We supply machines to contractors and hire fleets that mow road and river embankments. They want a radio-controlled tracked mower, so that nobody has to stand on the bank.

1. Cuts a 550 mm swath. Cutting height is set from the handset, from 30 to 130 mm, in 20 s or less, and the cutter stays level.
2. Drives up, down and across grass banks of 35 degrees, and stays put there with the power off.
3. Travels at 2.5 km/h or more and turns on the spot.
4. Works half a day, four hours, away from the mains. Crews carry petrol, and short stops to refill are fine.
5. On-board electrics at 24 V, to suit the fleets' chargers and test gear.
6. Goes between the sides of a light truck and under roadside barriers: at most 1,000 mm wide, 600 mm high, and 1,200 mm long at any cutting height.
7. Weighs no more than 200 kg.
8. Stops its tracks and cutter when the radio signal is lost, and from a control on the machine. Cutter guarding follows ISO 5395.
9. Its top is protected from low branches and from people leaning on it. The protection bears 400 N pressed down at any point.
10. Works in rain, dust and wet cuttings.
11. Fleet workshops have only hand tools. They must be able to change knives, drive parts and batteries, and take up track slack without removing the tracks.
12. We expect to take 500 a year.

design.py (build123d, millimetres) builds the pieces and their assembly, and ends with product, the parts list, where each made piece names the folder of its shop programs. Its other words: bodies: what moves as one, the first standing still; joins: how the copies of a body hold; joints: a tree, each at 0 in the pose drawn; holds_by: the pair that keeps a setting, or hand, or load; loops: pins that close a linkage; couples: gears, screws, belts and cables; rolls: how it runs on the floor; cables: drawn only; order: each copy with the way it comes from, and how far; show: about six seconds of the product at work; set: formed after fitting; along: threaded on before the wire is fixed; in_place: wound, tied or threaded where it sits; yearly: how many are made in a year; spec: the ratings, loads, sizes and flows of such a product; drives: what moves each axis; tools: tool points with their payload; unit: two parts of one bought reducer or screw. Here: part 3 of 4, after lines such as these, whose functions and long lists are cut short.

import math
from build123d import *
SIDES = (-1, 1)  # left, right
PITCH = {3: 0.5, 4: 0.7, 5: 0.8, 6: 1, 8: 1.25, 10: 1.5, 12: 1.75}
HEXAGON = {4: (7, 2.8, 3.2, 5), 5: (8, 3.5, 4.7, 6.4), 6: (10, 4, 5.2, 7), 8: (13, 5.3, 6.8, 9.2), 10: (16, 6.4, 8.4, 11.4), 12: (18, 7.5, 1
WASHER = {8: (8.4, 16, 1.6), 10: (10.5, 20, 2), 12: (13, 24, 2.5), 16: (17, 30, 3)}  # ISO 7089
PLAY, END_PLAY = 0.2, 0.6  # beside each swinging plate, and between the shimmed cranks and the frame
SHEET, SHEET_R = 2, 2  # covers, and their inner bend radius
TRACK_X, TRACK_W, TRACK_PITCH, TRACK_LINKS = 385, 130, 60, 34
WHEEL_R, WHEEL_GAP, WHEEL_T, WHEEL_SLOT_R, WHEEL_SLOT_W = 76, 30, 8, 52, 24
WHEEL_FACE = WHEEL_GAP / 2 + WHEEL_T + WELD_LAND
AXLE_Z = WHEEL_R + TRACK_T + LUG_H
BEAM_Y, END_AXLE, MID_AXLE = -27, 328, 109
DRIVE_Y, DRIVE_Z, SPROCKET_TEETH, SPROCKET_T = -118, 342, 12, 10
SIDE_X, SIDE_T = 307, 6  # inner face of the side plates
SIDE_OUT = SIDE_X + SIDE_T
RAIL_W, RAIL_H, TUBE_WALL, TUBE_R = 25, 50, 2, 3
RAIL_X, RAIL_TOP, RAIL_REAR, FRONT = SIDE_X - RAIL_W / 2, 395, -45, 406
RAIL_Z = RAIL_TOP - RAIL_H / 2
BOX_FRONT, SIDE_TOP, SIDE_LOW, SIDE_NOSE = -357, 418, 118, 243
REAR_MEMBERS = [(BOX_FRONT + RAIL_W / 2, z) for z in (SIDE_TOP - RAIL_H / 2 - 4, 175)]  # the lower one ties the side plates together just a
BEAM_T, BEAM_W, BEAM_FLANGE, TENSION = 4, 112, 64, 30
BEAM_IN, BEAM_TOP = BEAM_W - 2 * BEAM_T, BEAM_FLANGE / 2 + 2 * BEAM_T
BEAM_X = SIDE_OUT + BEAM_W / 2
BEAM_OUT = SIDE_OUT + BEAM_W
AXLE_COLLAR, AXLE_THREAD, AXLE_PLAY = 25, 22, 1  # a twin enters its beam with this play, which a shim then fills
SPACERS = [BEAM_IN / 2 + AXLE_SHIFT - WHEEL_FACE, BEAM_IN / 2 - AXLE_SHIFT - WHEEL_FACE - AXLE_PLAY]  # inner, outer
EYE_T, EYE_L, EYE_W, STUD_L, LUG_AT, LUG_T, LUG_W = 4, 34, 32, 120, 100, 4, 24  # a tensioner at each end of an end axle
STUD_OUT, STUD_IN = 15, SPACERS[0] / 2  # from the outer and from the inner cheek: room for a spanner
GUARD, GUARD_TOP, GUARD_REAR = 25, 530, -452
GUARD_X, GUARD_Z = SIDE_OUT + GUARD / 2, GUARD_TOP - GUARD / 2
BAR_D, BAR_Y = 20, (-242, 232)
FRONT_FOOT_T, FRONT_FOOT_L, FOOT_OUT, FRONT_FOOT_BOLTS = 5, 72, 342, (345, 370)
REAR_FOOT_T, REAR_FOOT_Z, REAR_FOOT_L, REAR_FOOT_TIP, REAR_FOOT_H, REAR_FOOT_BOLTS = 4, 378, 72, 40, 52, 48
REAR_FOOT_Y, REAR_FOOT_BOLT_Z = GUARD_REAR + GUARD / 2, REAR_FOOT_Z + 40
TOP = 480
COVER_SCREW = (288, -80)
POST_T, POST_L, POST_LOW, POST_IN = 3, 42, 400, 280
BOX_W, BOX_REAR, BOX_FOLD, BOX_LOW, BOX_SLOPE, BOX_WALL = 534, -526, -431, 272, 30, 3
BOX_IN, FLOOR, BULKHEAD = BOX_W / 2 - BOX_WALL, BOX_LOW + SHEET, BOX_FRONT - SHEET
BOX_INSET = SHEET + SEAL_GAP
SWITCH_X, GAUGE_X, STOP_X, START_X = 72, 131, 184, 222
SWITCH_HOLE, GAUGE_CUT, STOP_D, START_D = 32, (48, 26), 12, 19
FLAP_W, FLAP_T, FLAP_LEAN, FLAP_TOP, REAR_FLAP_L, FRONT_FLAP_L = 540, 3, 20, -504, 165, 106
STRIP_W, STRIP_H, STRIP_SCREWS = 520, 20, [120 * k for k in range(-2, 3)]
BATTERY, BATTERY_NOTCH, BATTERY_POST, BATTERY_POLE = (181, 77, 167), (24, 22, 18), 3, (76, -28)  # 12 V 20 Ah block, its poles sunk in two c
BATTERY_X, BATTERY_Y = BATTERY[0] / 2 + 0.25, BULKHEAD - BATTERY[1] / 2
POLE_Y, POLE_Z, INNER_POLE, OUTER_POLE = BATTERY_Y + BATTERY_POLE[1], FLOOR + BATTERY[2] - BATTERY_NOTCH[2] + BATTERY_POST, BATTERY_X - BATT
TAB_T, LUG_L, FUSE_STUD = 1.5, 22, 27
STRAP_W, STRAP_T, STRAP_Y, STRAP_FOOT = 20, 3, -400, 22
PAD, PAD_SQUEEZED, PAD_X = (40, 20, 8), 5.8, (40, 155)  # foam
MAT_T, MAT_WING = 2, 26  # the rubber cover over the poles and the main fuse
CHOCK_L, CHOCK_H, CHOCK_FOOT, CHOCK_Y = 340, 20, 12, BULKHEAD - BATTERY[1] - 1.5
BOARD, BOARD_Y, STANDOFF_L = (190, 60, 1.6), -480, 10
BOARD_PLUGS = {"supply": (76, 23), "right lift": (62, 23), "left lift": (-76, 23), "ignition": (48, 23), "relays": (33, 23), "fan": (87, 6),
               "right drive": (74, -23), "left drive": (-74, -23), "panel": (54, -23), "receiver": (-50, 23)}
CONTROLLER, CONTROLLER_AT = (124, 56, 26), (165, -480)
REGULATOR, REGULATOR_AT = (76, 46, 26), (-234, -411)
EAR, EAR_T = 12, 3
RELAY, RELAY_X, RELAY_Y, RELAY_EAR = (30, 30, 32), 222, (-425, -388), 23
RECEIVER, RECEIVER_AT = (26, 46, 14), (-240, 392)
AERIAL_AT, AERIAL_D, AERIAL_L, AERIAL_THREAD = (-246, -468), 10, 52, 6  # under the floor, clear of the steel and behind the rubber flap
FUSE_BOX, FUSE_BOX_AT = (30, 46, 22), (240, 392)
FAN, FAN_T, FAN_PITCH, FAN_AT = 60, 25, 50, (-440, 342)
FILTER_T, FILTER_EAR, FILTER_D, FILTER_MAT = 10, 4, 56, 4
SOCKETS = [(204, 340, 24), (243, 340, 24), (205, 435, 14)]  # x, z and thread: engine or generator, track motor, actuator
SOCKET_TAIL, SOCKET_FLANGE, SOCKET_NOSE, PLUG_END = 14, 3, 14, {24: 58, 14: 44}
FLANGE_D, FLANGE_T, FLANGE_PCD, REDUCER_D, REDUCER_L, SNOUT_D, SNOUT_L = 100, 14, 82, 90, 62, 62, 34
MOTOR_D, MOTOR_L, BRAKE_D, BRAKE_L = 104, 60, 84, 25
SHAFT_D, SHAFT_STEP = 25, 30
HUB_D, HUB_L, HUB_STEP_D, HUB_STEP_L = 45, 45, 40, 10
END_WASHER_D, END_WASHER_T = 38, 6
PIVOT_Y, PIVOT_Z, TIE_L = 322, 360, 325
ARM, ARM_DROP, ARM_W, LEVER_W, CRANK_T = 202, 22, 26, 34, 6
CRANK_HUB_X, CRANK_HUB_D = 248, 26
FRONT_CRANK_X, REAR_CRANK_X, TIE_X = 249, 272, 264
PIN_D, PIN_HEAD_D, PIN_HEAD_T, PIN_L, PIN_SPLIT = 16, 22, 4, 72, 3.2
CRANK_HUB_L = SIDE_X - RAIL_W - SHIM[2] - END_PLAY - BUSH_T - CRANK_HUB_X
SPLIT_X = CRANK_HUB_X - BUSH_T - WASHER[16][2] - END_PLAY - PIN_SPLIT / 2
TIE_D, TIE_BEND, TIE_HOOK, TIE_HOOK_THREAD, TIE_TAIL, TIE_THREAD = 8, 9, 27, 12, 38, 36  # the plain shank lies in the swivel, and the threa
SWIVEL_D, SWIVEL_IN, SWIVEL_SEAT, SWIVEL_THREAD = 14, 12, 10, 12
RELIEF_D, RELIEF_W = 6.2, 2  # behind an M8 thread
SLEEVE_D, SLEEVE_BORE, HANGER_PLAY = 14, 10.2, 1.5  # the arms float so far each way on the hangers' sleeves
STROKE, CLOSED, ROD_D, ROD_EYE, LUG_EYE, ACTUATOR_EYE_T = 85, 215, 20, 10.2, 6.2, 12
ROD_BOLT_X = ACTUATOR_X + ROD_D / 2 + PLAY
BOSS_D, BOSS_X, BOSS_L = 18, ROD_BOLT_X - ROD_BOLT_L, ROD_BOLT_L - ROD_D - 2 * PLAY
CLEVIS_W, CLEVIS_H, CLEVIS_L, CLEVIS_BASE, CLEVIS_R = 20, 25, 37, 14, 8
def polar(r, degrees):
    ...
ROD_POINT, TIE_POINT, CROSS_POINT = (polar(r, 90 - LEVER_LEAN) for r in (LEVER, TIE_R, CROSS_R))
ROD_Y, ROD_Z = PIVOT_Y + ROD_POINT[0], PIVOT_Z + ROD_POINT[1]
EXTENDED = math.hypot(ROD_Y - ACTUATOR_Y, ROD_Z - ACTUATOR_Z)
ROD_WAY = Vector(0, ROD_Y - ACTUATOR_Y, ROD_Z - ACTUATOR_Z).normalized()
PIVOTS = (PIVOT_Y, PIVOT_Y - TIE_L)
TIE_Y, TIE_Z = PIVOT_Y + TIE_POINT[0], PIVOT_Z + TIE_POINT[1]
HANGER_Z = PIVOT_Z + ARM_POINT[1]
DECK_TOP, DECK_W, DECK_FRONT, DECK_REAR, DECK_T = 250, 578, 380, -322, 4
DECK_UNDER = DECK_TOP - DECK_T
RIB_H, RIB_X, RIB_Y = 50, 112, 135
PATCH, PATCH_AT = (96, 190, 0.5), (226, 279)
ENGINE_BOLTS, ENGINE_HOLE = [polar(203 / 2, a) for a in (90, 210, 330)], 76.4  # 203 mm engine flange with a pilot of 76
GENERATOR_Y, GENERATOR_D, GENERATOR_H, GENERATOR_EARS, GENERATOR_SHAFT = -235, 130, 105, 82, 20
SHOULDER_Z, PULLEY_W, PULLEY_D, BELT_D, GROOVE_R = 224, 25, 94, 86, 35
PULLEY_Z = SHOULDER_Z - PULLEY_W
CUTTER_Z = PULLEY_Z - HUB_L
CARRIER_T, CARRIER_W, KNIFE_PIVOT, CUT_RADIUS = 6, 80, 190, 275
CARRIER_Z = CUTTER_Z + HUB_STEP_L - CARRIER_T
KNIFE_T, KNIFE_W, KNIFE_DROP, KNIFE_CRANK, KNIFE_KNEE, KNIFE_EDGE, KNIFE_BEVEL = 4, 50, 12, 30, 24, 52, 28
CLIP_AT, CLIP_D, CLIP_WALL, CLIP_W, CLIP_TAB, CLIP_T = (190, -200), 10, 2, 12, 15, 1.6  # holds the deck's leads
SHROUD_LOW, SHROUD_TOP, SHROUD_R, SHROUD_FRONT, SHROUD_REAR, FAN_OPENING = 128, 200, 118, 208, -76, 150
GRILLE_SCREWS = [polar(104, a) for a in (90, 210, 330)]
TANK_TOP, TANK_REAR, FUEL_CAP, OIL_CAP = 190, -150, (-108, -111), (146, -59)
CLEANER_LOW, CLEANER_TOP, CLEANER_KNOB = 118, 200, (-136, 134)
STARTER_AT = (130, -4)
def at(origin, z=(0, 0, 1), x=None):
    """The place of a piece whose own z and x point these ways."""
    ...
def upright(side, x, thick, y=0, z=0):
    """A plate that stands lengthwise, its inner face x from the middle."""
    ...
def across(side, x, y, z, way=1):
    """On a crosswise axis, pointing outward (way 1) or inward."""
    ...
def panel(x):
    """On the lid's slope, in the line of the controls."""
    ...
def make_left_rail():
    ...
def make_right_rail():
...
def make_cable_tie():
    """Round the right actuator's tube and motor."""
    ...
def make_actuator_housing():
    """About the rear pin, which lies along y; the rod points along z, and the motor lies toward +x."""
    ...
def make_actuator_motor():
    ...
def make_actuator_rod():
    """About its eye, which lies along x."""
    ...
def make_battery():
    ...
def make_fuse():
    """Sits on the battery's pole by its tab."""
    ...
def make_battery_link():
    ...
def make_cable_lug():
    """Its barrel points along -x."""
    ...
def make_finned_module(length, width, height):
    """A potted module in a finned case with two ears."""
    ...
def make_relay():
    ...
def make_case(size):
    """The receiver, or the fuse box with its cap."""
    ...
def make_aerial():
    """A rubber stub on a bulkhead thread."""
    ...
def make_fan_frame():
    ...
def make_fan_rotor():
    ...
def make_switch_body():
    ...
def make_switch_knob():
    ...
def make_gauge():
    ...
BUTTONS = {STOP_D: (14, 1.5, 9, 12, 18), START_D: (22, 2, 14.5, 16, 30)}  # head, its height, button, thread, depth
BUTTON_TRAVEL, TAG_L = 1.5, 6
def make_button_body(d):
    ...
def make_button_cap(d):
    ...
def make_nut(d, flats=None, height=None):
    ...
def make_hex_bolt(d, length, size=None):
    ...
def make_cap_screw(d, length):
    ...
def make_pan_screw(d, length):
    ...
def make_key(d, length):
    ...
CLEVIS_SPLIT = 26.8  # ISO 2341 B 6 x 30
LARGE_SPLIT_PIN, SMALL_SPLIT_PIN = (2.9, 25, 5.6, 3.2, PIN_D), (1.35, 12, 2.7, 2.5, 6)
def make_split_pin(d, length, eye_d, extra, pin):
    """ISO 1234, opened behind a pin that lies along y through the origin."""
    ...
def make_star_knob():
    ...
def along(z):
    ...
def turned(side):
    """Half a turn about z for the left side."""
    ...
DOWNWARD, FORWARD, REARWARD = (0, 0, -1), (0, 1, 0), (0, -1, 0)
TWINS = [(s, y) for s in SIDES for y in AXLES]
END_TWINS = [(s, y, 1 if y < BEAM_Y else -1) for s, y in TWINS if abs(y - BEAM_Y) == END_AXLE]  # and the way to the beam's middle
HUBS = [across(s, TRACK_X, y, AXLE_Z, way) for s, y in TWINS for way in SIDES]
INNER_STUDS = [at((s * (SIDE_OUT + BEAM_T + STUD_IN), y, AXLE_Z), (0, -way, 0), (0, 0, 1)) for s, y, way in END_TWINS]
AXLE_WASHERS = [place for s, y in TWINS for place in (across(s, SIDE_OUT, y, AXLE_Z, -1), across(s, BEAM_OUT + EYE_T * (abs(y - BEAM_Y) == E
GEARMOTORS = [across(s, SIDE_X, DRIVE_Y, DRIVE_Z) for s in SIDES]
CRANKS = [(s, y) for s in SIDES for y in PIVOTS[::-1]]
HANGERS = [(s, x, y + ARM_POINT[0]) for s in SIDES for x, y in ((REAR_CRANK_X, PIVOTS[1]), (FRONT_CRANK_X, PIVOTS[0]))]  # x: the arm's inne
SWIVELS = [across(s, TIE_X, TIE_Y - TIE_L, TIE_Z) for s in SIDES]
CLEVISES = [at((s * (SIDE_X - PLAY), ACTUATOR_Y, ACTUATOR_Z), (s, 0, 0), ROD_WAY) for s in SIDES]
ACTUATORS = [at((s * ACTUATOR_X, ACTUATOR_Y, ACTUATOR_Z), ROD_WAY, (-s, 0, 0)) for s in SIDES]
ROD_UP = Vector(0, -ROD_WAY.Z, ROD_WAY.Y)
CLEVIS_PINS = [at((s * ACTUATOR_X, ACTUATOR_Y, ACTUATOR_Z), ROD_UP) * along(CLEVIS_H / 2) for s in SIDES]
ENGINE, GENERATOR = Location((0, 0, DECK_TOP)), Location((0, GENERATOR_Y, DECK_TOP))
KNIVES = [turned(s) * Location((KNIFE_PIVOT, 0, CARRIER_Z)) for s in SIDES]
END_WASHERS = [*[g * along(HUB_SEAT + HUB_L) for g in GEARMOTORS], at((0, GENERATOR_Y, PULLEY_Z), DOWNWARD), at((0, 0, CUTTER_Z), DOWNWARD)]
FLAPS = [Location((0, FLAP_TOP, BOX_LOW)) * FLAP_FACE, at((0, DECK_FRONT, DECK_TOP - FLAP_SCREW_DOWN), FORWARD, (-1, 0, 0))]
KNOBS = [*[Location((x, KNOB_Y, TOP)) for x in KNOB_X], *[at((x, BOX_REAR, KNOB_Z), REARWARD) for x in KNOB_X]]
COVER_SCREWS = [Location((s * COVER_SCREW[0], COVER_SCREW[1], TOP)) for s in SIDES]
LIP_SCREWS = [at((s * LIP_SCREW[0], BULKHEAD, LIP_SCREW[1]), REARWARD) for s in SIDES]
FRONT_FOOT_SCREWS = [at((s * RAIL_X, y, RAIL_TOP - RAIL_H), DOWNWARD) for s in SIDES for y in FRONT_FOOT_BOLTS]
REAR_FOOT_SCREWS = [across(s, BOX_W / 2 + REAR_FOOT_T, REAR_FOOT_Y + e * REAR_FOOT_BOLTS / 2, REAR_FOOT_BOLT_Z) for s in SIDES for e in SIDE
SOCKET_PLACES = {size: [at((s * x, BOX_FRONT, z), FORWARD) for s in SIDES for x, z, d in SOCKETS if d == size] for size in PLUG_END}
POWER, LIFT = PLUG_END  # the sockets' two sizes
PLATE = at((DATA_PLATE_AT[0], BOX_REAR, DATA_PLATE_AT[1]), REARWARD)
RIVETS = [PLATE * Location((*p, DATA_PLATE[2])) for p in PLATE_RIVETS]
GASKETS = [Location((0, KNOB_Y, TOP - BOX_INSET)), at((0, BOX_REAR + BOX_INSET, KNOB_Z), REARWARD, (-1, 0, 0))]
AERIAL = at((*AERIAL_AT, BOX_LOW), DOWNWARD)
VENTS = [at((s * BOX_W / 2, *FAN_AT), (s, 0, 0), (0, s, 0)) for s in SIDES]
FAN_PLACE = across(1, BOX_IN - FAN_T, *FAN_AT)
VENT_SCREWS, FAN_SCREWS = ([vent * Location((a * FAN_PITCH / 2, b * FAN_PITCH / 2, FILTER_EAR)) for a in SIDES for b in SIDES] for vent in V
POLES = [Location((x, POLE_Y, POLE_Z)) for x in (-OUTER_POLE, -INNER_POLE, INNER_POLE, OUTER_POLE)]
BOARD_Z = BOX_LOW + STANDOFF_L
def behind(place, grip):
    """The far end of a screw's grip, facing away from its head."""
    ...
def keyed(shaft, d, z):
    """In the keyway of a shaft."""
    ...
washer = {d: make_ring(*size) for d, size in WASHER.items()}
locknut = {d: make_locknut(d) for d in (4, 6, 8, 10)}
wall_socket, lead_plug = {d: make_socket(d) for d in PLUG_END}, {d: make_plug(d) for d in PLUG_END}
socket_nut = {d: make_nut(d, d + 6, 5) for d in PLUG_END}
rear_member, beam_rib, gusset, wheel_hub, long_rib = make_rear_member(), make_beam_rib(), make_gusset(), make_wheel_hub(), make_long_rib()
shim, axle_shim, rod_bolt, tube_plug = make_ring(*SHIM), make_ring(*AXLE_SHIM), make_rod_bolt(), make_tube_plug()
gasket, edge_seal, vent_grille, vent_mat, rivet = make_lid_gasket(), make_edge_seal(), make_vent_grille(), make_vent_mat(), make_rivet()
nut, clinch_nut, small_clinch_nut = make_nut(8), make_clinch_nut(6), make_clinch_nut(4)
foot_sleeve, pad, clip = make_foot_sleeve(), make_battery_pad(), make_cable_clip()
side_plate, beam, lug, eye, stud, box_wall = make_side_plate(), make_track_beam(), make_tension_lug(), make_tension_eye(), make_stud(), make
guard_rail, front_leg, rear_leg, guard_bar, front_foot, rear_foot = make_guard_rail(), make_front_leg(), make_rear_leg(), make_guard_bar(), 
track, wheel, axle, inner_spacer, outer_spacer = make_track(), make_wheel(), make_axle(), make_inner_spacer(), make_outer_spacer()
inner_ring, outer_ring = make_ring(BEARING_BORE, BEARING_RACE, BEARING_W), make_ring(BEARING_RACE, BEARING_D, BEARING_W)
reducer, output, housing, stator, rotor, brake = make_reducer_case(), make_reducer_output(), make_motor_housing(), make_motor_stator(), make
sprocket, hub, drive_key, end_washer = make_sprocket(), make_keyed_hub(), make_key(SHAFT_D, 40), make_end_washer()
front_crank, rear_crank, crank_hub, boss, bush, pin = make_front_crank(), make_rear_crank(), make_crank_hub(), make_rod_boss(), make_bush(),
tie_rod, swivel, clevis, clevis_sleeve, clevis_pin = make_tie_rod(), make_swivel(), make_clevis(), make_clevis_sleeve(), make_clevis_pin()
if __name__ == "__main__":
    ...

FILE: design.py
    large_split_pin, small_split_pin = make_split_pin(*LARGE_SPLIT_PIN), make_split_pin(*SMALL_SPLIT_PIN)
    actuator, actuator_motor, wiper, actuator_rod = make_actuator_housing(), make_actuator_motor(), make_actuator_wiper(), make_actuator_rod()
    hanger, hanger_sleeve, patch, strip, knife, knife_sleeve = make_hanger(), make_hanger_sleeve(), make_deck_patch(), make_flap_strip(), make_knife(), make_knife_sleeve()
    grille_nut, knob, battery, relay, motor_controller = make_engine_grille_nut(), make_star_knob(), make_battery(), make_relay(), make_finned_module(*CONTROLLER)
    standoff = make_ring(3, STANDOFF_D, STANDOFF_L)
    bolt = {size: make_hex_bolt(*size) for size in ((5, 10), (6, 12), (6, 16), (8, 65), (10, 20), (10, 25), (10, 30), (12, 25))}
    cap_screw = {size: make_cap_screw(*size) for size in ((6, 12), (8, 16), (8, 20))}
    pan_screw = {size: make_pan_screw(*size) for size in ((3, 6), (4, 8), (4, 16), (4, 40))}

    assembly = Compound(children=[
        *[upright(s, SIDE_X, SIDE_T, DRIVE_Y, DRIVE_Z) * side_plate for s in SIDES],  # Side plate
        Location((-RAIL_X, FRONT - RAIL_W / 2, RAIL_Z)) * make_left_rail(),  # Left rail-1
        Location((RAIL_X, FRONT - RAIL_W / 2, RAIL_Z)) * make_right_rail(),  # Right rail-1
        Location((0, FRONT - RAIL_W / 2, RAIL_Z), (0, 0, 90)) * make_front_member(),  # Front member-1
        *[Location((0, *p), (0, 0, 90)) * rear_member for p in REAR_MEMBERS],  # Rear member
        *[Location((s * BEAM_X, BEAM_Y, AXLE_Z)) * turned(s) * beam for s in SIDES],  # Track beam
        *[at((s * BEAM_OUT, y + way * LUG_AT, AXLE_Z), (0, way, 0), (s, 0, 0)) * lug for s, y, way in END_TWINS],  # Tension lug
        *[at((s * BEAM_X, y + way * (LUG_AT + LUG_T * (way == s)), AXLE_Z), (0, -s, 0), (s, 0, 0)) * beam_rib for s, y, way in END_TWINS],  # Beam rib
        *[at((s * SIDE_OUT, PIVOTS[1] + s * BEAM_T / 2, AXLE_Z + BEAM_TOP), (0, -s, 0), (s, 0, 0)) * gusset for s in SIDES],  # Gusset
        Location((-COVER_SCREW[0], COVER_SCREW[1], TOP - SHEET)) * make_left_post(),  # Left post-1
        Location((COVER_SCREW[0], COVER_SCREW[1], TOP - SHEET)) * make_right_post(),  # Right post-1
        Location() * make_box_body(),  # Box body-1
        *[upright(s, BOX_IN, BOX_WALL) * box_wall for s in SIDES],  # Box wall
        Location((0, FLAP_TOP, BOX_LOW)) * make_flap_angle(),  # Flap angle-1
        Location((0, CHOCK_Y, FLOOR)) * make_battery_chock(),  # Battery chock-1

        *[Location((s * GUARD_X, (FRONT + GUARD_REAR) / 2, GUARD_Z)) * guard_rail for s in SIDES],  # Guard rail
        *[at((s * GUARD_X, FRONT - GUARD / 2, GUARD_Z), FORWARD, (-1, 0, 0)) * front_leg for s in SIDES],  # Front leg
        *[at((s * GUARD_X, GUARD_REAR + GUARD / 2, GUARD_Z), REARWARD) * rear_leg for s in SIDES],  # Rear leg
        *[Location((0, y, GUARD_Z)) * guard_bar for y in BAR_Y],  # Guard bar
        *[at((s * GUARD_X, FRONT - GUARD / 2, RAIL_TOP + FRONT_FOOT_T * (s < 0)), (0, 0, s), (s, 0, 0)) * front_foot for s in SIDES],  # Front foot
        *[Location((s * BOX_W / 2, REAR_FOOT_Y, REAR_FOOT_Z)) * turned(s) * rear_foot for s in SIDES],  # Rear foot
        *[behind(place, TUBE_WALL) * foot_sleeve for place in FRONT_FOOT_SCREWS],  # Foot sleeve
        *[place * bolt[8, 65] for place in FRONT_FOOT_SCREWS],  # Front foot bolt
        *[behind(place, FRONT_FOOT_T + RAIL_H) * locknut[8] for place in FRONT_FOOT_SCREWS],  # Front foot nut
        *[place * cap_screw[8, 20] for place in REAR_FOOT_SCREWS],  # Rear foot bolt
        *[behind(place, REAR_FOOT_T + BOX_WALL) * locknut[8] for place in REAR_FOOT_SCREWS],  # Rear foot nut

        along(TOP) * make_top_cover(),  # Top cover-1
        *[place * cap_screw[6, 12] for place in COVER_SCREWS],  # Cover screw
        *[behind(place, SHEET + POST_T) * clinch_nut for place in COVER_SCREWS],  # Post nut
        *[place * bolt[6, 12] for place in LIP_SCREWS],  # Lip screw
        *[behind(place, 2 * SHEET) * clinch_nut for place in LIP_SCREWS],  # Lip nut
        Location() * make_box_lid(),  # Box lid-1
        *[place * knob for place in KNOBS],  # Star knob
        *[behind(place, BOX_INSET + SHEET) * clinch_nut for place in KNOBS],  # Knob nut
        *[place * gasket for place in GASKETS],  # Lid gasket
        *[upright(s, BOX_IN, BOX_WALL) * edge_seal for s in SIDES],  # Edge seal
        PLATE * make_data_plate(),  # Data plate-1
        *[place * rivet for place in RIVETS],  # Plate rivet
        FLAPS[0] * make_rear_flap(),  # Rear flap-1
        FLAPS[1] * make_front_flap(),  # Front flap-1
        *[flap * along(FLAP_T) * strip for flap in FLAPS],  # Flap strip
        *[flap * Location((x, 0, FLAP_T + SHEET)) * bolt[6, 16] for flap in FLAPS for x in STRIP_SCREWS],  # Flap bolt
        *[behind(flap * Location((x, 0, 0)), t) * locknut[6] for flap, t in zip(FLAPS, (SHEET, DECK_T)) for x in STRIP_SCREWS],  # Flap nut

        *[at((s * TRACK_X, 0, 0), (1, 0, 0)) * track for s in SIDES],  # Track
        *[place * axle for place in HUBS[::2]],  # Axle
        *[place * wheel_hub for place in HUBS[::2]],  # Wheel hub
        *[place * along(WHEEL_GAP / 2) * wheel for place in HUBS],  # Wheel

        *[place * along(AXLE_SEAT) * inner_ring for place in HUBS],  # Bearing inner ring
        *[place * along(AXLE_SEAT) * outer_ring for place in HUBS],  # Bearing outer ring
        *[place * along(WHEEL_FACE) * inner_spacer for place in HUBS[::2]],  # Inner spacer
        *[place * along(WHEEL_FACE) * outer_spacer for place in HUBS[1::2]],  # Outer spacer
        *[place * along(WHEEL_FACE + SPACERS[1]) * axle_shim for place in HUBS[1::2]],  # Axle shim
        *[place * washer[12] for place in AXLE_WASHERS],  # Axle washer
        *[place * along(WASHER[12][2]) * bolt[12, 25] for place in AXLE_WASHERS],  # Axle bolt
        *[at((s * BEAM_OUT, y, AXLE_Z), (s, 0, 0), (0, way, 0)) * eye for s, y, way in END_TWINS],  # Tension eye
        *[at((s * (BEAM_OUT + STUD_OUT), y + way * EYE_L, AXLE_Z), (0, -way, 0)) * stud for s, y, way in END_TWINS],  # Tension stud
        *[at((s * (BEAM_OUT + STUD_OUT), y + way * (LUG_AT + LUG_T * (e > 0)), AXLE_Z), (0, e * way, 0), (0, 0, 1)) * nut for s, y, way in END_TWINS for e in SIDES],  # Tension nut
        *[place * along(-AXLE_COLLAR / 2) * stud for place in INNER_STUDS],  # Inner stud
        *[place * along(-LUG_AT) * locknut[8] for place in INNER_STUDS],  # Inner stud nut

        *[g * reducer for g in GEARMOTORS],  # Reducer case
        *[g * output for g in GEARMOTORS],  # Reducer output
        *[g * housing for g in GEARMOTORS],  # Motor housing
        *[g * stator for g in GEARMOTORS],  # Motor stator
        *[g * rotor for g in GEARMOTORS],  # Motor rotor
        *[g * brake for g in GEARMOTORS],  # Motor brake
        *[g * Location((*p, SIDE_T)) * cap_screw[8, 16] for g in GEARMOTORS for p in FLANGE_BOLTS],  # Reducer screw
        *[keyed(g, SHAFT_D, HUB_SEAT + HUB_L / 2) * drive_key for g in GEARMOTORS],  # Drive key
        *[place * hub for place in (*[g * along(HUB_SEAT) for g in GEARMOTORS], at((0, 0, PULLEY_Z), DOWNWARD))],  # Keyed hub
        *[g * along(HUB_SEAT + HUB_L - HUB_STEP_L) * sprocket for g in GEARMOTORS],  # Sprocket
        *[place * end_washer for place in END_WASHERS],  # End washer
        *[place * along(END_WASHER_T) * bolt[10, 25] for place in END_WASHERS[:3]],  # End bolt

        *[upright(s, FRONT_CRANK_X, CRANK_T, PIVOTS[0], PIVOT_Z) * front_crank for s in SIDES],  # Front crank
        *[upright(s, REAR_CRANK_X, CRANK_T, PIVOTS[1], PIVOT_Z) * rear_crank for s in SIDES],  # Rear crank
        Location((0, PIVOT_Y + CROSS_POINT[0], PIVOT_Z + CROSS_POINT[1])) * make_cross_bar(),  # Cross bar-1
        *[across(s, FRONT_CRANK_X + CRANK_T, PIVOT_Y + CROSS_POINT[0], PIVOT_Z + CROSS_POINT[1]) * tube_plug for s in SIDES],  # Tube plug
        *[across(s, CRANK_HUB_X, y, PIVOT_Z) * crank_hub for s, y in CRANKS],  # Crank hub
        *[across(s, CRANK_HUB_X + CRANK_HUB_L * (way > 0), y, PIVOT_Z, way) * bush for s, y in CRANKS for way in SIDES],  # Crank bush
        *[across(s, SIDE_X, y, PIVOT_Z) * pin for s, y in CRANKS],  # Pivot pin
        *[across(s, SIDE_X - RAIL_W, y, PIVOT_Z, -1) * shim for s, y in CRANKS],  # Pivot shim
        *[across(s, SPLIT_X + PIN_SPLIT / 2, y, PIVOT_Z) * washer[16] for s, y in CRANKS],  # Pivot washer
        *[at((s * SPLIT_X, y, PIVOT_Z), FORWARD, (0, 0, 1)) * large_split_pin for s, y in CRANKS],  # Pivot split pin
        *[across(s, BOSS_X, ROD_Y, ROD_Z) * boss for s in SIDES],  # Rod boss
        *[across(s, ROD_BOLT_X, ROD_Y, ROD_Z) * rod_bolt for s in SIDES],  # Rod bolt
        *[across(s, BOSS_X, ROD_Y, ROD_Z, -1) * washer[8] for s in SIDES],  # Rod washer
        *[across(s, BOSS_X - WASHER[8][2], ROD_Y, ROD_Z, -1) * locknut[8] for s in SIDES],  # Rod nut
        *[at((s * TIE_X, TIE_Y, TIE_Z), (0, 0, -s), (-s, 0, 0)) * tie_rod for s in SIDES],  # Tie rod
        *[across(s, FRONT_CRANK_X - PLAY, TIE_Y, TIE_Z, -1) * locknut[8] for s in SIDES],  # Hook nut
        *[place * swivel for place in SWIVELS],  # Swivel
        *[place * along(SWIVEL_SHOULDER) * locknut[8] for place in SWIVELS],  # Swivel nut
        *[place * at((-SWIVEL_FLATS / 2, 0, 0), (-1, 0, 0)) * nut for place in SWIVELS],  # Tie nut
        *[place * at((-SWIVEL_FLATS / 2 - HEXAGON[8][2], 0, 0), (-1, 0, 0)) * locknut[8] for place in SWIVELS],  # Tie locknut
        *[place * clevis for place in CLEVISES],  # Clevis
        *[place * clevis_sleeve for place in CLEVISES],  # Clevis sleeve
        *[place * along(SIDE_T + 2 * PLAY) * washer[10] for place in CLEVISES],  # Clevis washer
        *[place * along(SIDE_T + 2 * PLAY + WASHER[10][2]) * bolt[10, 20] for place in CLEVISES],  # Clevis bolt
        *[place * clevis_pin for place in CLEVIS_PINS],  # Clevis pin
        *[place * at((0, 0, -CLEVIS_SPLIT), (-s, 0, 0)) * small_split_pin for s, place in zip(SIDES, CLEVIS_PINS)],  # Clevis split pin
        *[place * actuator for place in ACTUATORS],  # Actuator housing
        *[place * Location((MOTOR_OFF, 0, CASE_TOP)) * actuator_motor for place in ACTUATORS],  # Actuator motor
        *[place * along(TUBE_END) * wiper for place in ACTUATORS],  # Actuator wiper
        ACTUATORS[1] * along(CASE_TOP + 8) * make_cable_tie(),  # Cable tie-1
        *[place * along(EXTENDED) * actuator_rod for place in ACTUATORS],  # Actuator rod

        along(DECK_TOP) * make_deck(),  # Deck-1
        at((0, RIB_Y + DECK_T, DECK_UNDER), REARWARD) * make_cross_rib(),  # Cross rib-1
        *[upright(s, RIB_X, DECK_T, RIB_Y - LONG_RIB / 2, DECK_UNDER) * long_rib for s in SIDES],  # Long rib
        *[upright(s, x - HANGER_PLAY - CRANK_T, CRANK_T, y, HANGER_Z) * hanger for s, x, y in HANGERS],  # Hanger
        *[across(s, x - HANGER_PLAY, y, HANGER_Z) * hanger_sleeve for s, x, y in HANGERS],  # Hanger sleeve
        *[across(s, x + CRANK_T + HANGER_PLAY, y, HANGER_Z) * washer[10] for s, x, y in HANGERS],  # Hanger washer
        *[across(s, x + CRANK_T + HANGER_PLAY + WASHER[10][2], y, HANGER_Z) * bolt[10, 30] for s, x, y in HANGERS],  # Hanger bolt
        *[across(s, x - HANGER_PLAY - CRANK_T, y, HANGER_Z, -1) * locknut[10] for s, x, y in HANGERS],  # Hanger nut
        *[Location((s * PATCH_AT[0], PATCH_AT[1], DECK_TOP)) * patch for s in SIDES],  # Deck patch
        ENGINE * make_engine_block(),  # Engine block-1
        ENGINE * make_engine_crankshaft(),  # Engine crankshaft-1
        ENGINE * make_engine_shroud(),  # Engine shroud-1
        ENGINE * make_engine_grille(),  # Engine grille-1
        *[ENGINE * Location((*p, SHROUD_TOP + 7)) * grille_nut for p in GRILLE_SCREWS],  # Engine grille nut
        ENGINE * make_engine_tank(),  # Engine tank-1
        ENGINE * Location((*FUEL_CAP, TANK_TOP + 14)) * make_engine_fuel_cap(),  # Engine fuel cap-1
        ENGINE * Location((*OIL_CAP, 176)) * make_engine_oil_cap(),  # Engine oil cap-1
        ENGINE * make_engine_air_cleaner(),  # Engine air cleaner-1
        ENGINE * Location((*CLEANER_KNOB, CLEANER_TOP + 4)) * make_engine_cleaner_knob(),  # Engine cleaner knob-1
        ENGINE * make_engine_muffler(),  # Engine muffler-1
        ENGINE * make_engine_starter(),  # Engine starter-1
        *[at((*p, DECK_UNDER), DOWNWARD) * bolt[10, 20] for p in ENGINE_BOLTS],  # Engine bolt
        GENERATOR * make_generator_case(),  # Generator case-1
        GENERATOR * make_generator_rotor(),  # Generator rotor-1
        *[at((s * GENERATOR_EARS, GENERATOR_Y, DECK_UNDER), DOWNWARD) * washer[10] for s in SIDES],  # Generator washer
        *[at((s * GENERATOR_EARS, GENERATOR_Y, DECK_UNDER - WASHER[10][2]), DOWNWARD) * bolt[10, 20] for s in SIDES],  # Generator bolt
        keyed(Location((0, GENERATOR_Y, 0)), GENERATOR_SHAFT, SHOULDER_Z - 12) * make_key(GENERATOR_SHAFT, 20),  # Generator key-1
        Location((0, GENERATOR_Y, PULLEY_Z)) * make_generator_pulley(),  # Generator pulley-1
        keyed(Location(), SHAFT_D, PULLEY_Z - 5) * make_key(SHAFT_D, 50),  # Cutter key-1
        along(PULLEY_Z) * make_engine_pulley(),  # Engine pulley-1
        along(PULLEY_Z + PULLEY_W / 2) * make_belt(),  # Belt-1
        along(DECK_UNDER) * make_belt_guard(),  # Belt guard-1
        *[at((*p, DECK_UNDER - SHEET), DOWNWARD) * bolt[6, 12] for p in SHIELD_SCREWS],  # Belt guard bolt
        *[Location((*p, DECK_TOP)) * clinch_nut for p in SHIELD_SCREWS],  # Belt guard nut
        *[Location((*p, DECK_TOP)) * turned(s) * clip for s, p in zip(SIDES, CLIP_SCREWS)],  # Cable clip
        *[Location((*p, DECK_TOP + CLIP_T)) * cap_screw[6, 12] for p in CLIP_SCREWS],  # Clip screw
        *[at((*p, DECK_UNDER), DOWNWARD) * clinch_nut for p in CLIP_SCREWS],  # Clip nut
        along(CARRIER_Z) * make_knife_carrier(),  # Knife carrier-1
        END_WASHERS[3] * along(END_WASHER_T) * make_hex_bolt(9.525, 31.75, (14.3, 6)),  # Cutter bolt-1
        *[place * along(-KNIFE_T - PLAY) * knife for place in KNIVES],  # Knife
        *[behind(place, 0) * knife_sleeve for place in KNIVES],  # Knife sleeve
        *[behind(place, KNIFE_T + 2 * PLAY) * washer[10] for place in KNIVES],  # Knife washer
        *[behind(place, KNIFE_T + 2 * PLAY + WASHER[10][2]) * bolt[10, 25] for place in KNIVES],  # Knife bolt
        *[place * along(CARRIER_T) * locknut[10] for place in KNIVES],  # Knife nut

        *[Location((s * BATTERY_X, BATTERY_Y, FLOOR)) * battery for s in SIDES],  # Battery
        Location((0, STRAP_Y, FLOOR)) * make_battery_strap(),  # Battery strap-1
        Location((0, STRAP_Y, FLOOR + BATTERY[2])) * make_terminal_cover(),  # Terminal cover-1
        *[Location((s * x, STRAP_Y, FLOOR + BATTERY[2] + MAT_T)) * pad for s in SIDES for x in PAD_X],  # Battery pad
        *[Location((*p, FLOOR + STRAP_T)) * cap_screw[6, 12] for p in STRAP_SCREWS],  # Strap screw
        *[at((*p, BOX_LOW), DOWNWARD) * clinch_nut for p in STRAP_SCREWS],  # Strap nut
        POLES[0] * make_cable_lug(),  # Cable lug-1
        Location((0, POLE_Y, POLE_Z)) * make_battery_link(),  # Battery link-1
        POLES[3] * make_fuse(),  # Main fuse-1
        *[place * along(TAB_T) * bolt[5, 10] for place in POLES],  # Terminal screw
        *[Location((s * CONTROLLER_AT[0], CONTROLLER_AT[1], FLOOR)) * motor_controller for s in SIDES],  # Motor controller
        Location((*REGULATOR_AT, FLOOR), (0, 0, 90)) * make_finned_module(*REGULATOR),  # Regulator-1
        *[Location((RELAY_X, y, FLOOR)) * relay for y in RELAY_Y],  # Power relay
        *[Location((*p, FLOOR + EAR_T)) * pan_screw[4, 8] for p in FLOOR_SCREWS],  # Floor screw
        *[at((*p, BOX_LOW), DOWNWARD) * small_clinch_nut for p in FLOOR_SCREWS],  # Floor nut
        *[Location((*p, BOX_LOW)) * standoff for p in STANDOFFS],  # Standoff
        Location((0, BOARD_Y, BOARD_Z)) * make_control_board(),  # Control board-1
        *[Location((*p, BOARD_Z + BOARD[2])) * pan_screw[3, 6] for p in STANDOFFS],  # Board screw
        at((RECEIVER_AT[0], BULKHEAD, RECEIVER_AT[1]), REARWARD) * make_case(RECEIVER),  # Receiver-1
        AERIAL * make_aerial(),  # Aerial-1
        behind(AERIAL, SHEET) * make_nut(AERIAL_THREAD, 8, 2),  # Aerial nut-1
        at((FUSE_BOX_AT[0], BULKHEAD, FUSE_BOX_AT[1]), REARWARD) * make_case(FUSE_BOX),  # Fuse box-1
        FAN_PLACE * make_fan_frame(),  # Fan frame-1
        FAN_PLACE * make_fan_rotor(),  # Fan rotor-1
        *[place * vent_grille for place in VENTS],  # Vent grille
        *[place * vent_mat for place in VENTS],  # Vent mat
        *[place * pan_screw[4, 16] for place in VENT_SCREWS],  # Vent screw
        *[behind(place, FILTER_EAR + BOX_WALL) * locknut[4] for place in VENT_SCREWS],  # Vent nut
        *[place * pan_screw[4, 40] for place in FAN_SCREWS],  # Fan screw
        *[behind(place, FILTER_EAR + BOX_WALL + FAN_T) * locknut[4] for place in FAN_SCREWS],  # Fan nut
        *[place * wall_socket[POWER] for place in SOCKET_PLACES[POWER]],  # Power socket
        *[behind(place, SHEET) * socket_nut[POWER] for place in SOCKET_PLACES[POWER]],  # Power socket nut
        *[place * lead_plug[POWER] for place in SOCKET_PLACES[POWER]],  # Power plug
        *[place * wall_socket[LIFT] for place in SOCKET_PLACES[LIFT]],  # Lift socket
        *[behind(place, SHEET) * socket_nut[LIFT] for place in SOCKET_PLACES[LIFT]],  # Lift socket nut
        *[place * lead_plug[LIFT] for place in SOCKET_PLACES[LIFT]],  # Lift plug
        panel(SWITCH_X) * make_switch_body(),  # Main switch body-1
        panel(SWITCH_X) * make_switch_knob(),  # Main switch knob-1
        behind(panel(SWITCH_X), SHEET) * make_nut(SWITCH_HOLE, 38, 6),  # Main switch nut-1
        panel(GAUGE_X) * make_gauge(),  # Battery gauge-1
        panel(STOP_X) * make_button_body(STOP_D),  # Stop button body-1
        panel(STOP_X) * make_button_cap(STOP_D),  # Stop button cap-1
        behind(panel(STOP_X), SHEET) * make_nut(STOP_D, 14, 2),  # Stop button nut-1
        panel(START_X) * make_button_body(START_D),  # Start button body-1
        panel(START_X) * make_button_cap(START_D),  # Start button cap-1
        behind(panel(START_X), SHEET) * make_nut(START_D, 22, 3),  # Start button nut-1
    ])


# ---------------------------------------------------------------- the product

PAINT, ZINC, STEEL, STRONG_STEEL, SHEET_STEEL = "#323c52 paint", "zinc steel", "mild steel S235", "structural steel S355", "steel DC01"
GEARMOTOR = "brushless gear motor 24 V 500 W with Hall sensors, planetary gearbox 36:1 and spring brake, shaft 25"
PETROL_ENGINE = "vertical-shaft petrol motor 224 cc, 5 kW, 24 V electric start, 1.4 litre tank, shaft 25"  # governed to 2800 rpm
ALTERNATOR = "permanent-magnet generator 28 V 1000 W, three phases, shaft 20"
LINEAR_ACTUATOR = f"electric linear actuator 24 V, 1500 N, 6 mm/s, stroke {STROKE}"
MAIN_SWITCH = "rotary battery switch 150 A 48 V, M32 bush"
STOP_BUTTON, START_BUTTON = "sealed metal push button, 12 mm barrel, momentary, normally closed, 2 A", "sealed metal push button, 19 mm barrel, momentary, 5 A"
AXIAL_FAN, VENT_FILTER = "axial fan 60 x 60 x 25 with closed corners, 24 V, 38 m3/h", "louvred fan filter 60 x 60 with washable mat, IP54"
CONNECTORS = {"Power": (POWER, "sealed keyed bulkhead connector M24, 3 x 50 A and 7 signal contacts, coded for motor, engine or generator", 24),
              "Lift": (LIFT, "sealed keyed bulkhead connector M14, 2 x 10 A", 7)}
STUB_AERIAL = "stub aerial 2.4 GHz, 52 long, sealed bulkhead mount M6 with coaxial lead"
NAMES = dict(zip(SIDES, ("left", "right")))
NUMBER = dict(zip(SIDES, (1, 2)))
LIFT_RANGE = [round(CLOSED - EXTENDED), round(CLOSED + STROKE - EXTENDED)]


def thread(d, start, end, male=False, pitch=None):
    return {"male": male, "d": d, "pitch": pitch or PITCH[d], "from": list(start), "to": list(end)}


def made(material, finish, *names, threads=None):
    return {name: {"folder": name.lower().replace(" ", "_"), "material": material, "finish": finish, **({"threads": threads} if threads else {})} for name in names}


def standard(size, *names):
    return {name: {"bought": size, "finish": "steel" if size.startswith("BEARING") else ZINC} for name in names}


def sold(name, material, finish, grams, *threads, **more):
    return {"bought": name, "material": material, "finish": finish, "grams": grams, **({"threads": list(threads)} if threads else {}), **more}


def copies(names, *numbers):
    """Of each piece in the comma-separated names."""
    return [f"{name}-{n}" for name in names.split(", ") for n in numbers or (1,)]


def first(n, start=1):
    return range(start, start + n)


def joined(how, *pairs):
    return [[a, b, how] for a, b in pairs]


def hinge(name, on, moves, point, axis=(-1, 0, 0), **more):
    return {"name": name, "type": "hinge", "on": on, "moves": moves, "at": list(point), "axis": list(axis), **more}


def put(what, way=(0, 0, 1), travel=60):
    return {"put": what, "from": list(way), "travel": travel}


def route(what, *moves):
    return {"put": what, "path": [list(move) for move in moves]}


def group(name, base, *steps):
    return {"group": name, "steps": [{"put": base}, *steps]}


def weldment(name, *members):
    """Each member is laid in the jig from its own side."""
    return group(name, members[0], *[put(what, way, 120) for what, way in members[1:]])


def outside(s):
    return (s, 0, 0)


UPWARD, PANEL_OUT = (0, 0, 1), (0, *polar(1, 90 + BOX_SLOPE))
FLAP_OUT = (0, *polar(1, 180 - FLAP_LEAN))
ENGINE_PARTS = copies("Engine block, Engine shroud, Engine grille, Engine tank, Engine fuel cap, Engine oil cap, Engine air cleaner, Engine cleaner knob, Engine muffler, Engine starter") + copies("Engine grille nut", 1, 2, 3)

FLOOR_NUTS = copies("Floor nut", *first(len(FLOOR_SCREWS))) + copies("Strap nut", 1, 2)


def opposite(way):
    return [-c for c in way]


def twin_steps(k):
    """Builds twin k and bolts it into its beam; an end axle takes a tensioner on each side."""
    s, y = TWINS[k - 1]
    inner, outer, ends = 2 * k - 1, 2 * k, [(side, place) for side, place, _ in END_TWINS]
    twin = group(f"twin {k}", copies("Wheel hub", k), put(copies("Wheel", inner), outside(-s)), put(copies("Wheel", outer), outside(s)),
                 put(copies("Bearing inner ring, Bearing outer ring", inner), outside(-s)), put(copies("Axle", k), outside(s), 140),
                 put(copies("Bearing inner ring, Bearing outer ring", outer), outside(s)), put(copies("Outer spacer", k), outside(s)))
    if (s, y) in ends:
        n = ends.index((s, y)) + 1
        away = (0, -END_TWINS[n - 1][2], 0)
        twin["steps"] += [group(f"inner tensioner {n}", copies("Inner spacer", k), put(copies("Inner stud", n), opposite(away)), put(copies("Inner stud nut", n), opposite(away))),
                          put([f"@inner tensioner {n}"], outside(-s))]
        steps = [twin, route([f"@twin {k}"], [40 * c for c in away], (0, 0, -200)),
                 group(f"tensioner {n}", copies("Tension eye", n), put(copies("Tension stud", n), opposite(away)), put(copies("Tension nut", 2 * n - 1), opposite(away), 70)),
                 route([f"@tensioner {n}"], [60 * c for c in away], (40 * s, 0, 0)), put(copies("Tension nut", 2 * n), opposite(away))]
    else:
        twin["steps"].append(put(copies("Inner spacer", k), outside(-s)))
        steps = [twin, put([f"@twin {k}"], DOWNWARD, 200)]
    return steps + [put(copies("Axle shim", k), DOWNWARD, 60)] + [put(copies(name, n), outside(way * s), 40) for n, way in ((inner, -1), (outer, 1)) for name in ("Axle washer", "Axle bolt")]


def crank_steps(s, k):
    """Pins crank k to its rail."""
    return [put(copies("Pivot shim", k), DOWNWARD, 40), put(copies("Pivot pin", k), outside(s), 90), put(copies("Pivot washer", k), outside(-s), 15), put(copies("Pivot split pin", k), FORWARD, 30)]


def bush_steps(s, k):
    return [put(copies("Crank bush", 2 * k - 1), outside(-s), 20), put(copies("Crank bush", 2 * k), outside(s), 20)]


def drive_steps(s, n):
    return [route(copies("Reducer case, Reducer output, Motor housing, Motor stator, Motor rotor, Motor brake", n), (-120 * s, 0, 0), (0, 0, 250)),
            put(copies("Reducer screw", *first(4, 4 * n - 3)), outside(s)), put(copies("Drive key", n), FORWARD, 20)]


def sprocket_steps(s, n):
    """After the deck is hung: the sprocket covers the way to the rear hanger's bolt."""
    return [weldment(f"{NAMES[s]} sprocket", copies("Keyed hub", n), (copies("Sprocket", n), outside(s))), put([f"@{NAMES[s]} sprocket"], outside(s), 110),
            put(copies("End washer", n), outside(s)), put(copies("End bolt", n), outside(s))]


def linkage_steps(s, n):
    """One side of the lift's linkage, built on the cross bar."""
    rear = 2 * n - 1
    return [put(copies("Tube plug", n), outside(s), 20), put(copies("Tie rod", n), outside(s)), put(copies("Hook nut", n), outside(-s), 20), *[put(copies(name, n), REARWARD) for name in ("Swivel", "Tie nut", "Tie locknut")],
            group(f"{NAMES[s]} rear crank", copies("Rear crank", n), put(copies("Crank hub", rear), outside(-s)), *bush_steps(s, rear)), put([f"@{NAMES[s]} rear crank"], outside(s)), put(copies("Swivel nut", n), outside(s))]


def lift_steps(s, n):
    """Hangs the deck on one side, and fits that side's actuator."""
    hangers = (2 * n - 1, 2 * n)
    return [*[put(copies(name, *hangers), outside(s), 16) for name in ("Hanger sleeve", "Hanger washer")], put(copies("Hanger bolt", *hangers), outside(s), 200),
            put(copies("Hanger nut", *hangers), outside(-s), 20),
            put(copies("Clevis sleeve", n), outside(s), 20), put(copies("Clevis", n), UPWARD), put(copies("Clevis washer", n), outside(s), 20), put(copies("Clevis bolt", n), outside(s), 30),
            route(copies("Actuator housing, Actuator motor, Actuator wiper, Actuator rod", n), 30 * ROD_WAY, (0, 0, 100)), put(copies("Clevis pin", n), ROD_UP), put(copies("Clevis split pin", n), outside(-s), 15),
            put(copies("Rod bolt", n), outside(s), 70), *[put(copies(name, n), outside(-s), 20) for name in ("Rod washer", "Rod nut")]]


def flap_steps(name, n, way):
    numbers = first(len(STRIP_SCREWS), 1 + (n - 1) * len(STRIP_SCREWS))
    return [put(copies(name), way, 30), put(copies("Flap strip", n), way, 30), put(copies("Flap bolt", *numbers), way, 30), put(copies("Flap nut", *numbers), opposite(way), 15)]


def lead(d, colour, *points):
    """A cable through points of the chassis, or through (body, point)."""
    through = [list(p) if isinstance(p[0], str) else ["chassis", p] for p in points]
    return {"d": d, "finish": f"{colour} rubber", "through": [[body, [round(c, 1) for c in point]] for body, point in through]}


def plug(name):
    """From a plug of the board straight up."""
    x, y = BOARD_PLUGS[name]
    return [(x, BOARD_Y + y, BOARD_Z + BOARD[2] + z) for z in (0, 14)]


def socket(side, k, x=0, z=0):
    """Inside the box, onto a socket's contacts."""
    return [(side * SOCKETS[k][0] + x, BOX_FRONT - SOCKET_TAIL - y, SOCKETS[k][1] + z) for y in (12, 0)]


def pigtail(side, k, x=0, z=0):
    """Outside the box, out of the plug in that socket."""
    return [(side * SOCKETS[k][0] + x, BOX_FRONT + PLUG_END[SOCKETS[k][2]] + y, SOCKETS[k][1] + z) for y in (0, 14)]


def fuse_box(x, z):
    return [(FUSE_BOX_AT[0] + x, BULKHEAD - FUSE_BOX[2] - y, FUSE_BOX_AT[1] + z) for y in (12, 0)]


def terminal(x, y, z, rise):
    """Down onto a terminal."""
    return [(x, y, z + rise), (x, y, z)]


def controller(side, x, rise=20):
    return terminal(side * (CONTROLLER_AT[0] + x), CONTROLLER_AT[1] + 19, FLOOR + CONTROLLER[2], rise)


def relay_tag(k, x, y, rise=20):
    return terminal(RELAY_X + x, RELAY_Y[k] + y, FLOOR + RELAY[2] + 8, rise)


def regulator(y):
    return terminal(REGULATOR_AT[0] - 14, REGULATOR_AT[1] + y, FLOOR + REGULATOR[2], 16)


def panel_tag(x, depth):
    """From below onto a terminal behind the panel."""
    return [tuple((panel(x) * along(-depth - z)).position) for z in (10, 0)]


def on(body, *points):
    return [(body, p) for p in points]


def actuator_leads(side, colour, shift):
    """From the board to the socket, and from the plug under the cover and past the engine."""
    case = [tuple((ACTUATORS[side > 0] * Location((MOTOR_OFF + x, shift, CASE_TOP - 10))).position) for x in (34, 20)]
    x, y = BOARD_PLUGS[f"{NAMES[side]} lift"]
    return [lead(2.5, colour, *[(px + shift, py, pz) for px, py, pz in plug(f"{NAMES[side]} lift")], (x + side * 30 + shift, -452, 350), (side * 196 + shift, -446, 396), (side * 212 + shift, -416, 412), *socket(side, 2, shift)),
            lead(2.5, colour, *pigtail(side, 2, shift), (side * 175 + shift, -240, 432), (side * 166 + shift, -140, 412), (side * 176 + shift, -60, 412), (side * 190 + shift, 20, 432), *on(f"{NAMES[side]} actuator", *case))]


def deck_loop(side, x, z):
    """From its plug through one slack turn, which pays out as the deck sinks, and through the deck's clip."""
    clip_z = DECK_TOP + CLIP_D / 2 + CLIP_WALL + 0.2
    turn = [(198, -245, 334), (160, -222, 324), (118, -250, 308), (128, -298, 292), (170, -308, 277), (192, -270, 263),
            *[(CLIP_AT[0], CLIP_AT[1] + y, clip_z) for y in (-30, -CLIP_W, CLIP_W)]]
    points = [(side * px + x, py, pz + z) for px, py, pz in turn]
    return [*pigtail(side, 0, x, z), *points[:4], *on("deck", *points[4:])]


def phase_leads(k):
    """One of the generator's three."""
    x, z = polar(2.6, 90 + 120 * k)
    return [lead(4.5, "black", *regulator(-4 + 6 * k)[::-1], (-228, -414 + 5 * k, 330), (-210 + x, -400 + 2 * k, 338 + z), *socket(-1, 0, x, z)),
            lead(4.5, "black", *deck_loop(-1, x, z),
                 *on("deck", (-178, -160, 258 + z), (-148, -154, 260 + z), (-118, -174, 280 + z), (-88, -218, 316 + 2 * z), (-GENERATOR_D / 2, GENERATOR_Y + 4, 320 + 2 * z)))]

def lid_lead(x, depth, shift):
    """With slack to lift the lid off and reach its plug."""
    return lead(3, "grey", *plug("panel"), (20, -506, 335 + shift), (36, -506, 380 + shift), (90, -504, 396 + shift), (x - 10, -470, 392 + shift), *panel_tag(x, depth))


#   24 V bus, 108 A at most: two 12 V 20 Ah blocks, 125 A fuse on the plus pole, main switch; 16 mm2.
#   Charging, 35 A: generator, regulator, 40 A fuse in the fuse box, main fuse's stud; 6 mm2. The regulator holds the float voltage of 27.6, at which the blocks need no current limit.
#   24 V drive rail, 50 A rated and 100 A peak: from the bus through the drive relay; when that drops, the brakes close.
#   24 V control rail, 8 A: from the bus through a 10 A fuse in the fuse box to the board; 1.5 mm2.  5 V, 0.5 A: the board's converter, for the processor and the receiver.
#   Stop circuit, 24 V 0.25 A: the normally closed stop button and a self-holding relay feed the coils of the drive, ignition, starter and lift relays. The button, a broken lead,
#     a pulled plug or the watchdog drops them all without the processor, until the start button is pressed. On loss of signal the processor drops them itself.
# Track motors, Hall sensors and brakes: one controller each, by a cable of 3 x 6 mm2 and 7 x 0.5 mm2; speed, direction and brake come from the board.
# Actuators: two reversing relays on the board; their own end switches stop them.  Starter: the starter relay.  Ignition: earthed by a relay on the board.
# Fan, gauge, stop and start buttons, receiver: plugs of the board, each kind different. Every lead that leaves the box ends in a keyed plug on its front wall.
FUSE_OUT = (OUTER_POLE + FUSE_STUD, POLE_Y, POLE_Z + 10)
CABLES = [
    lead(7, "red", FUSE_OUT, (192, -444, 428), (176, -470, 404), (120, -492, 394), (40, -500, 398), (-20, -490, 404), (-36, -466, 398), (-4, -452, 384), (44, -462, 376), (76, -450, 392), *panel_tag(SWITCH_X + 9, 37)),
    lead(7, "red", *panel_tag(SWITCH_X - 9, 37)[::-1], (46, -448, 396), (12, -466, 388), (16, -494, 366), (70, -496, 366), (130, -468, 384), (186, -446, 378), (210, -424, 356), *relay_tag(0, -8, 8)),
    lead(4.8, "red", *relay_tag(0, -8, 8, 6)[::-1], (RELAY_X - 8, -398.5, 330), *relay_tag(1, -8, 8, 6)),
    lead(7, "red", *relay_tag(0, -8, -8, 10)[::-1], (201, -446, 342), *controller(1, 22, 22)),
    lead(7, "red", *relay_tag(0, -8, -8, 14)[::-1], (190, -454, 358), (100, -470, 356), (-100, -470, 356), (-165, -464, 346), *controller(-1, 22)),
    lead(7, "black", (-OUTER_POLE - LUG_L, POLE_Y, POLE_Z + 3.5), (-198, POLE_Y - 1, POLE_Z + 2), (-218, -436, 406), (-208, -455, 360), *controller(-1, 38)),
    lead(7, "black", *controller(-1, 38)[::-1], (-180, -476, 346), (-100, -484, 348), (100, -484, 348), (180, -476, 346), *controller(1, 38)),
    lead(4.8, "red", *regulator(-22)[::-1], (-228, -446, 350), (-190, -490, 376), (0, -510, 378), (170, -496, 386), (222, -446, 396), (234, -410, 402), *fuse_box(-6, 12)),
    lead(4.8, "red", *fuse_box(6, 12)[::-1], (236, -410, 420), (214, -422, 434), FUSE_OUT),
    lead(4.8, "black", *regulator(-14)[::-1], (-236, -432, 332), (-214, -452, 334), *controller(-1, 38, 16)),
    lead(4.8, "red", *relay_tag(0, -8, 8, 12)[::-1], (214, -414, 360), (224, -404, 378), *fuse_box(-6, -12)),
    lead(2.8, "red", *fuse_box(6, -12)[::-1], (232, -408, 386), (200, -442, 372), (110, -446, 334), *plug("supply")[::-1]),
    lead(2.8, "black", *plug("supply"), (96, -462, 322), (180, -466, 326), *controller(1, 38, 12)),
    *[lead(3, "grey", *plug(f"{NAMES[s]} drive"), (s * 92, -494, 318), (s * 114, -472, 322), *controller(s, -40, 10)) for s in SIDES],
    lead(3, "grey", *plug("relays"), (60, -452, 336), (190, -448, 346), (222, -438, 336), *relay_tag(0, 8, -6, 8)),
    lead(3, "grey", *plug("relays"), (60, -454, 342), (190, -450, 354), (224, -415, 340), *relay_tag(1, 8, -6, 10)),
    lead(2.5, "black", *plug("fan"), (104, -486, 324), (210, -492, 334), (236, -488, FAN_AT[1]), (248, -480, FAN_AT[1]), (251, FAN_AT[0] - FAN / 2, FAN_AT[1])),
    lid_lead(GAUGE_X, 20, 4), lid_lead(STOP_X, BUTTONS[STOP_D][4] + TAG_L, 0), lid_lead(START_X, BUTTONS[START_D][4] + TAG_L, -4),
    lead(3, "grey", *plug("receiver"), (-80, -452, 336), (-190, -446, 372), (-234, -410, 384), (RECEIVER_AT[0], -386, 385), (RECEIVER_AT[0], BULKHEAD - RECEIVER[2], 385)),
    lead(1.8, "grey", (RECEIVER_AT[0] - 8, BULKHEAD - RECEIVER[2], 400), (-248, -390, 400), (-246, -440, 384), (-246, -462, 340), *terminal(*AERIAL_AT, BOX_LOW + 9, 16)),
    *[lead(12, "black", *controller(s, 6, 20)[::-1], (s * 184, -455, 348), (s * 206, -436, 358), (s * 226, -410, 350), *socket(s, 1)) for s in SIDES],
    *[lead(14, "black", *pigtail(s, 1), (s * 229, -238, DRIVE_Z), (s * 215, -190, DRIVE_Z), (s * 215, DRIVE_Y - MOTOR_D / 2, DRIVE_Z)) for s in SIDES],
    *[part for k in range(3) for part in phase_leads(k)],
    lead(4.8, "red", *relay_tag(1, -8, -8, 10)[::-1], (208, -396, 338), *socket(1, 0, 0, 2.5)),
    lead(4.8, "red", *deck_loop(1, 0, 2.5), *on("deck", (194, -80, 260), (200, -36, 280), (192, -10, 304), (STARTER_AT[0] + 39, STARTER_AT[1], DECK_TOP + 60))),
    lead(4.8, "black", *controller(1, 38)[::-1], (200, -440, 336), (200, -405, 337), *socket(1, 0, 0, -2.5)),  # the engine's earth
    lead(4.8, "black", *deck_loop(1, 0, -2.5), *on("deck", (176, -140, 255), (125, -66, 262), (100, -32, 276), (88, -26, 280))),
    lead(2, "black", *plug("ignition"), (80, -452, 340), (186, -446, 356), (206, -405, 346), *socket(1, 0, 3.9)),
    lead(2, "black", *deck_loop(1, 3.9, 0), *on("deck", (182, -150, 261), (148, -112, 268), (126, -88, 302), (110, -55, 326), (98, -34, 330), (88, -30, 330))),
    *[part for wire in ((1, "red", 1.3), (1, "black", -1.3), (-1, "black", 1.3), (-1, "black", -1.3)) for part in actuator_leads(*wire)],
]

product = {
    "name": "Radio-controlled tracked hybrid mower, 550 cut",
    "yearly": 500,
    "pieces": {
        **made(STEEL, PAINT, "Left rail", "Right rail", "Front member", "Rear member", "Track beam", "Tension lug", "Left post", "Right post", "Box wall", "Guard rail", "Front leg", "Rear leg",
               "Guard bar", "Front foot", "Rear foot", "Sprocket", "Keyed hub", "Cross bar", "Crank hub", "Rod boss", "Deck", "Hanger", "Cross rib", "Long rib", "Beam rib", "Gusset"),
        **made(STRONG_STEEL, PAINT, "Side plate", "Front crank", "Rear crank"),
        **made(SHEET_STEEL, PAINT, "Box body", "Battery chock", "Flap angle", "Top cover", "Box lid", "Flap strip", "Belt guard"),
        **made(STRONG_STEEL, PAINT, "Knife carrier", threads=[thread(10, (s * KNIFE_PIVOT, 0, 0), (s * KNIFE_PIVOT, 0, CARRIER_T)) for s in SIDES]),
        **made(STEEL, PAINT, "Clevis", threads=[thread(10, (0, 0, 0), (0, 0, -CLEVIS_BASE))]),
        **made(STEEL, ZINC, "Tension eye", "Inner spacer", "Outer spacer", "Foot sleeve", "Wheel", "Wheel hub"),
        **made("alloy steel 42CrMo4", ZINC, "End washer"),
        **made(STRONG_STEEL, ZINC, "Tie rod", threads=[thread(8, (TIE_HOOK, 0, 0), (TIE_HOOK - TIE_HOOK_THREAD, 0, 0), True), thread(8, (0, -TIE_L - TIE_TAIL, 0), (0, TIE_THREAD - TIE_L - TIE_TAIL, 0), True)]),
        **made(STRONG_STEEL, ZINC, "Battery strap"),
        **made("steel C45", ZINC, "Swivel", threads=[thread(8, (0, 0, SWIVEL_SHOULDER + RELIEF_W), (0, 0, SWIVEL_SHOULDER + SWIVEL_THREAD), True)]),
        **made("steel C45", ZINC, "Axle", "Pivot pin", "Hanger sleeve", "Clevis sleeve", "Engine pulley", "Generator pulley"),
        **made("steel C45", "blackened steel", "Knife sleeve"),
        **made("foam", "black rubber", "Battery pad", "Lid gasket"),
        **made("rubber EPDM", "black rubber", "Terminal cover"),
        **made("aluminium 5052-H32", "aluminium", "Data plate"),
        **made("alloy steel 42CrMo4", "blackened steel", "Knife"),
        **made("rubber EPDM", "#4d6d4f rubber", "Rear flap", "Front flap"),
        **made("PVC", "#b4bdd2 plastic", "Deck patch"),
        **made("FR4", "green", "Control board"),

        "Track": sold(f"rubber track {TRACK_W} x {TRACK_PITCH} x {TRACK_LINKS} with steel cords", "rubber", "#26272e rubber", 12000),
        "Belt": sold("V-belt A, 13 x 8, inside length 710", "rubber", "black rubber", 78, flexible=True),
        "Reducer case": sold(GEARMOTOR, "cast aluminium with steel ring gear", "dark grey paint", 1800, *[thread(8, (*p, 0), (*p, 1 - FLANGE_T)) for p in FLANGE_BOLTS]),
        "Reducer output": sold(GEARMOTOR, "hardened steel", "steel", 1400, thread(10, (0, 0, HUB_SEAT + HUB_L - 1), (0, 0, HUB_SEAT + HUB_L - 25))),
        "Motor housing": sold(GEARMOTOR, "aluminium", "black paint", 500),
        "Motor stator": sold(GEARMOTOR, "electrical steel and copper", "copper", 1500),
        "Motor rotor": sold(GEARMOTOR, "steel with magnets", "steel", 850),
        "Motor brake": sold(GEARMOTOR, "steel", "black paint", 750),
        "Actuator housing": sold(LINEAR_ACTUATOR, "aluminium and zinc", "#dfe2ea paint", 450),
        "Actuator motor": sold(LINEAR_ACTUATOR, "steel", "zinc steel", 273),
        "Actuator wiper": sold(LINEAR_ACTUATOR, "nylon", "dark grey plastic", 8),
        "Cable tie": sold("nylon cable tie 3.6 x 250", "nylon", "white plastic", 1, flexible=True),
        "Actuator rod": sold(LINEAR_ACTUATOR, "stainless steel", "chrome", 277),
        "Engine block": sold(PETROL_ENGINE, "cast aluminium", "dark grey paint", 8000, *[thread(10, (*p, 0), (*p, 22)) for p in ENGINE_BOLTS]),
        "Engine crankshaft": sold(PETROL_ENGINE, "forged steel with iron flywheel", "steel", 4200, thread(9.525, (0, 0, CUTTER_Z + 3 - DECK_TOP), (0, 0, CUTTER_Z + 37 - DECK_TOP), pitch=25.4 / 24)),
        "Engine shroud": sold(PETROL_ENGINE, "polypropylene", "#3a455e plastic", 500),
        "Engine grille": sold(PETROL_ENGINE, "polypropylene", "#3a455e plastic", 150),
        "Engine grille nut": sold(PETROL_ENGINE, "steel", ZINC, 3),
        "Engine tank": sold(PETROL_ENGINE, "HDPE", "#2c3448 plastic", 500),
        "Engine fuel cap": sold(PETROL_ENGINE, "nylon", "#2c3448 plastic", 40),
        "Engine oil cap": sold(PETROL_ENGINE, "nylon", "#f0a468 plastic", 25),
        "Engine air cleaner": sold(PETROL_ENGINE, "polypropylene", "#343f57 plastic", 350),
        "Engine cleaner knob": sold(PETROL_ENGINE, "nylon", "#2c3448 plastic", 12),
        "Engine muffler": sold(PETROL_ENGINE, "pressed steel", "#2c3448 paint", 900),
